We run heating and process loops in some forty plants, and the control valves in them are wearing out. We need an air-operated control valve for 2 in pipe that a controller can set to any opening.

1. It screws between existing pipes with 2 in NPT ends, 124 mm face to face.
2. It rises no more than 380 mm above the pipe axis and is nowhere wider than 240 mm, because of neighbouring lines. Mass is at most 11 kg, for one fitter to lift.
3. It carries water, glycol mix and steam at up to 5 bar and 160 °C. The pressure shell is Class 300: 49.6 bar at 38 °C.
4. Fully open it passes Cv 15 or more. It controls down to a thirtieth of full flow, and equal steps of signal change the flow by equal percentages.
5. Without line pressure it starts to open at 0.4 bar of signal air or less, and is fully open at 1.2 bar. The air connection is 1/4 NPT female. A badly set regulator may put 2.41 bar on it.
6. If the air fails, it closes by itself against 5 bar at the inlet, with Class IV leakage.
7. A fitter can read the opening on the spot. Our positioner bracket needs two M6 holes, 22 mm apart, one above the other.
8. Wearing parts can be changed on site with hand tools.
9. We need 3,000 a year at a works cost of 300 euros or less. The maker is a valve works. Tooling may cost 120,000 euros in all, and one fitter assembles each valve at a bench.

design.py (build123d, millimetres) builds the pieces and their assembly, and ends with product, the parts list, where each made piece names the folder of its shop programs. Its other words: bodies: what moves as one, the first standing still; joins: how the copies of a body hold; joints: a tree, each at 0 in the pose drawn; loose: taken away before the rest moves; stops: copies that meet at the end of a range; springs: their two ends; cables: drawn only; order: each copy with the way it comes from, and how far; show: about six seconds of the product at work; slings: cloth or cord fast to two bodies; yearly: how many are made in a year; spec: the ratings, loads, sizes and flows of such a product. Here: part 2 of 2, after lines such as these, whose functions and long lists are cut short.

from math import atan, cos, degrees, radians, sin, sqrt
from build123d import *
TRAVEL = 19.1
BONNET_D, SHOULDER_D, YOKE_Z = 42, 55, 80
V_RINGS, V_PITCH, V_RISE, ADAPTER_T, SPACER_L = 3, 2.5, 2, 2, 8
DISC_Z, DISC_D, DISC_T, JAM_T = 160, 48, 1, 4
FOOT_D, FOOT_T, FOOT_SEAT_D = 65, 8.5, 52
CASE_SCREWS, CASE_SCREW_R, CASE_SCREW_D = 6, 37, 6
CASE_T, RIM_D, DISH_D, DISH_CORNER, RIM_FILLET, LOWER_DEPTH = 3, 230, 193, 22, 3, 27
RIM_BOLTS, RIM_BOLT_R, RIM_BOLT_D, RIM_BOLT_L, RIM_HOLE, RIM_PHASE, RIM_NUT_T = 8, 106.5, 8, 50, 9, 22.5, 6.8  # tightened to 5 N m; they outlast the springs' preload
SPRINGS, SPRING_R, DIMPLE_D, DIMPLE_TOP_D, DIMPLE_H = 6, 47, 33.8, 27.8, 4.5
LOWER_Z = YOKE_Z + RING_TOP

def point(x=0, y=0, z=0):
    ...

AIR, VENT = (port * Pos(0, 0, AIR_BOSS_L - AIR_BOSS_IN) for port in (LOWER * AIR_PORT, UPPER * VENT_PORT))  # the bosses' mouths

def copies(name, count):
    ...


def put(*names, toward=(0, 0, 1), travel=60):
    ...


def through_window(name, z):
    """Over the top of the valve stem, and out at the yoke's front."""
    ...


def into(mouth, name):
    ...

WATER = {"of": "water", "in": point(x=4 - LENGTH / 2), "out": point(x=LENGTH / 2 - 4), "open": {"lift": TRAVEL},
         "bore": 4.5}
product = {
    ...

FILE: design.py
    "order": [
        {"put": ["Body-1"]},
        put("Seat ring-1"),
        {"group": "plug", "steps": [{"put": ["Plug-1"]}, put("Valve stem-1"), put("Plug pin-1", toward=(0, -1, 0), travel=30)]},
        put("@plug"),
        {"group": "bonnet", "steps": [{"put": ["Bonnet-1"]}, put("Stem guide-1", toward=(0, 0, -1), travel=30)]},
        *[put(name, travel=160) for name in ("Body gasket-1", "@bonnet", "Bonnet flange-1")],
        put(*copies("Bonnet bolt", 4)),
        {"group": "spacer", "steps": [{"put": ["Packing spacer-1"]}, put("Spacer bush-1", toward=(0, 0, -1), travel=30)]},
        *[put(name, travel=140) for name in ("Packing spring-1", "Packing washer-1", "Male adapter-1", *copies("V-ring", V_RINGS),
                                             "Female adapter-1", "@spacer", "Packing follower-1")],
        {"group": "lower case", "steps": [{"put": ["Lower case-1"]}, into(AIR, "Port boss-1")]},
        {"group": "upper case", "steps": [{"put": ["Upper case-1"]}, into(VENT, "Port boss-2")]},
        {"group": "bushing", "steps": [{"put": ["Stem bushing-1"]}, put("Stem O-ring-1", travel=15)]},
        {"group": "yoke", "steps": [{"put": ["Yoke-1"]}, put("@bushing"), put("Case O-ring-1"), put("@lower case"),
                                    put(*copies("Sealing washer", CASE_SCREWS)), put(*copies("Case screw", CASE_SCREWS))]},
        put("@yoke", travel=110),
        through_window("Drive nut-1", YOKE_Z + FOOT_T),
        through_window("Jam nut-1", DISC_Z - 2 * JAM_T),
        through_window("Jam nut-2", DISC_Z - JAM_T),
        through_window("Indicator disc-1", DISC_Z),
        {"group": "moulding", "steps": [{"put": ["Diaphragm ply-1"]}, put("Diaphragm-1", toward=(0, 0, -1))]},
        {"group": "diaphragm", "steps": [{"put": ["Actuator stem-1"]}, *[put(name) for name in (
            "Centre washer-1", "Centre O-ring-1", "@moulding", "Diaphragm plate-1", "Nut washer-1", "Centre nut-1")]]},
        put("@diaphragm", travel=120),
        put(*copies("Spring", SPRINGS)),
        put("@upper case"),
        put(*copies("Rim bolt", RIM_BOLTS)),
        put(*copies("Rim nut", RIM_BOLTS), toward=(0, 0, -1), travel=50),
        put("Travel scale-1", toward=(0, -1, 0)),
        put(*copies("Scale screw", 2), toward=(0, -1, 0)),
        put("Nameplate-1", toward=(-1, 0, 0)),
        put(*copies("Nameplate screw", 2), toward=(-1, 0, 0), travel=20),
        into(VENT, "Vent plug-1"),
        into(AIR, "Shipping cap-1"),
        put("Tag-1", toward=(1, 0, 0)),
    ],

    "show": [{"move": {"cap": 20}, "seconds": 0.8}, {"move": {"lift": TRAVEL}, "seconds": 1.8}, {"move": {"lift": TRAVEL / 3}, "seconds": 1.2},
             {"move": {"lift": 2 * TRAVEL / 3}, "seconds": 1}, {"move": {"lift": 0}, "seconds": 1.2}],
    "spec": {
        "grams": 10800,  # the springs as wire, not as the sleeves drawn
        "mates": [["Body-1", "2 NPT"], ["Port boss-1", "1/4 NPT"]],
        "loads": [{"in": "Body-1", "bar": 49.6}, {"in": "Lower case-1", "bar": 2.41}],
        "work": [{"drive": "lift", "by": "fluid", "out": "lift", "travel": TRAVEL, "newtons": 2670, "rated": 6030}],  # springs and friction at full lift; the push of 2.41 bar
        "flows": [{**WATER, "bar": 49.6},  # what the shell and the packing hold
                  {**WATER, "bar": 6, "shut": {"lift": 0}},  # what the springs shut off
                  {"of": "air", "bar": 2.41, "in": list((AIR * Pos(0, 0, -12)).position), "out": point(x=DISH_D / 3, z=LOWER_Z + 2 * CASE_T),
                   "open": {"cap": 20}, "bore": 6}],  # ends under the diaphragm
    },
}
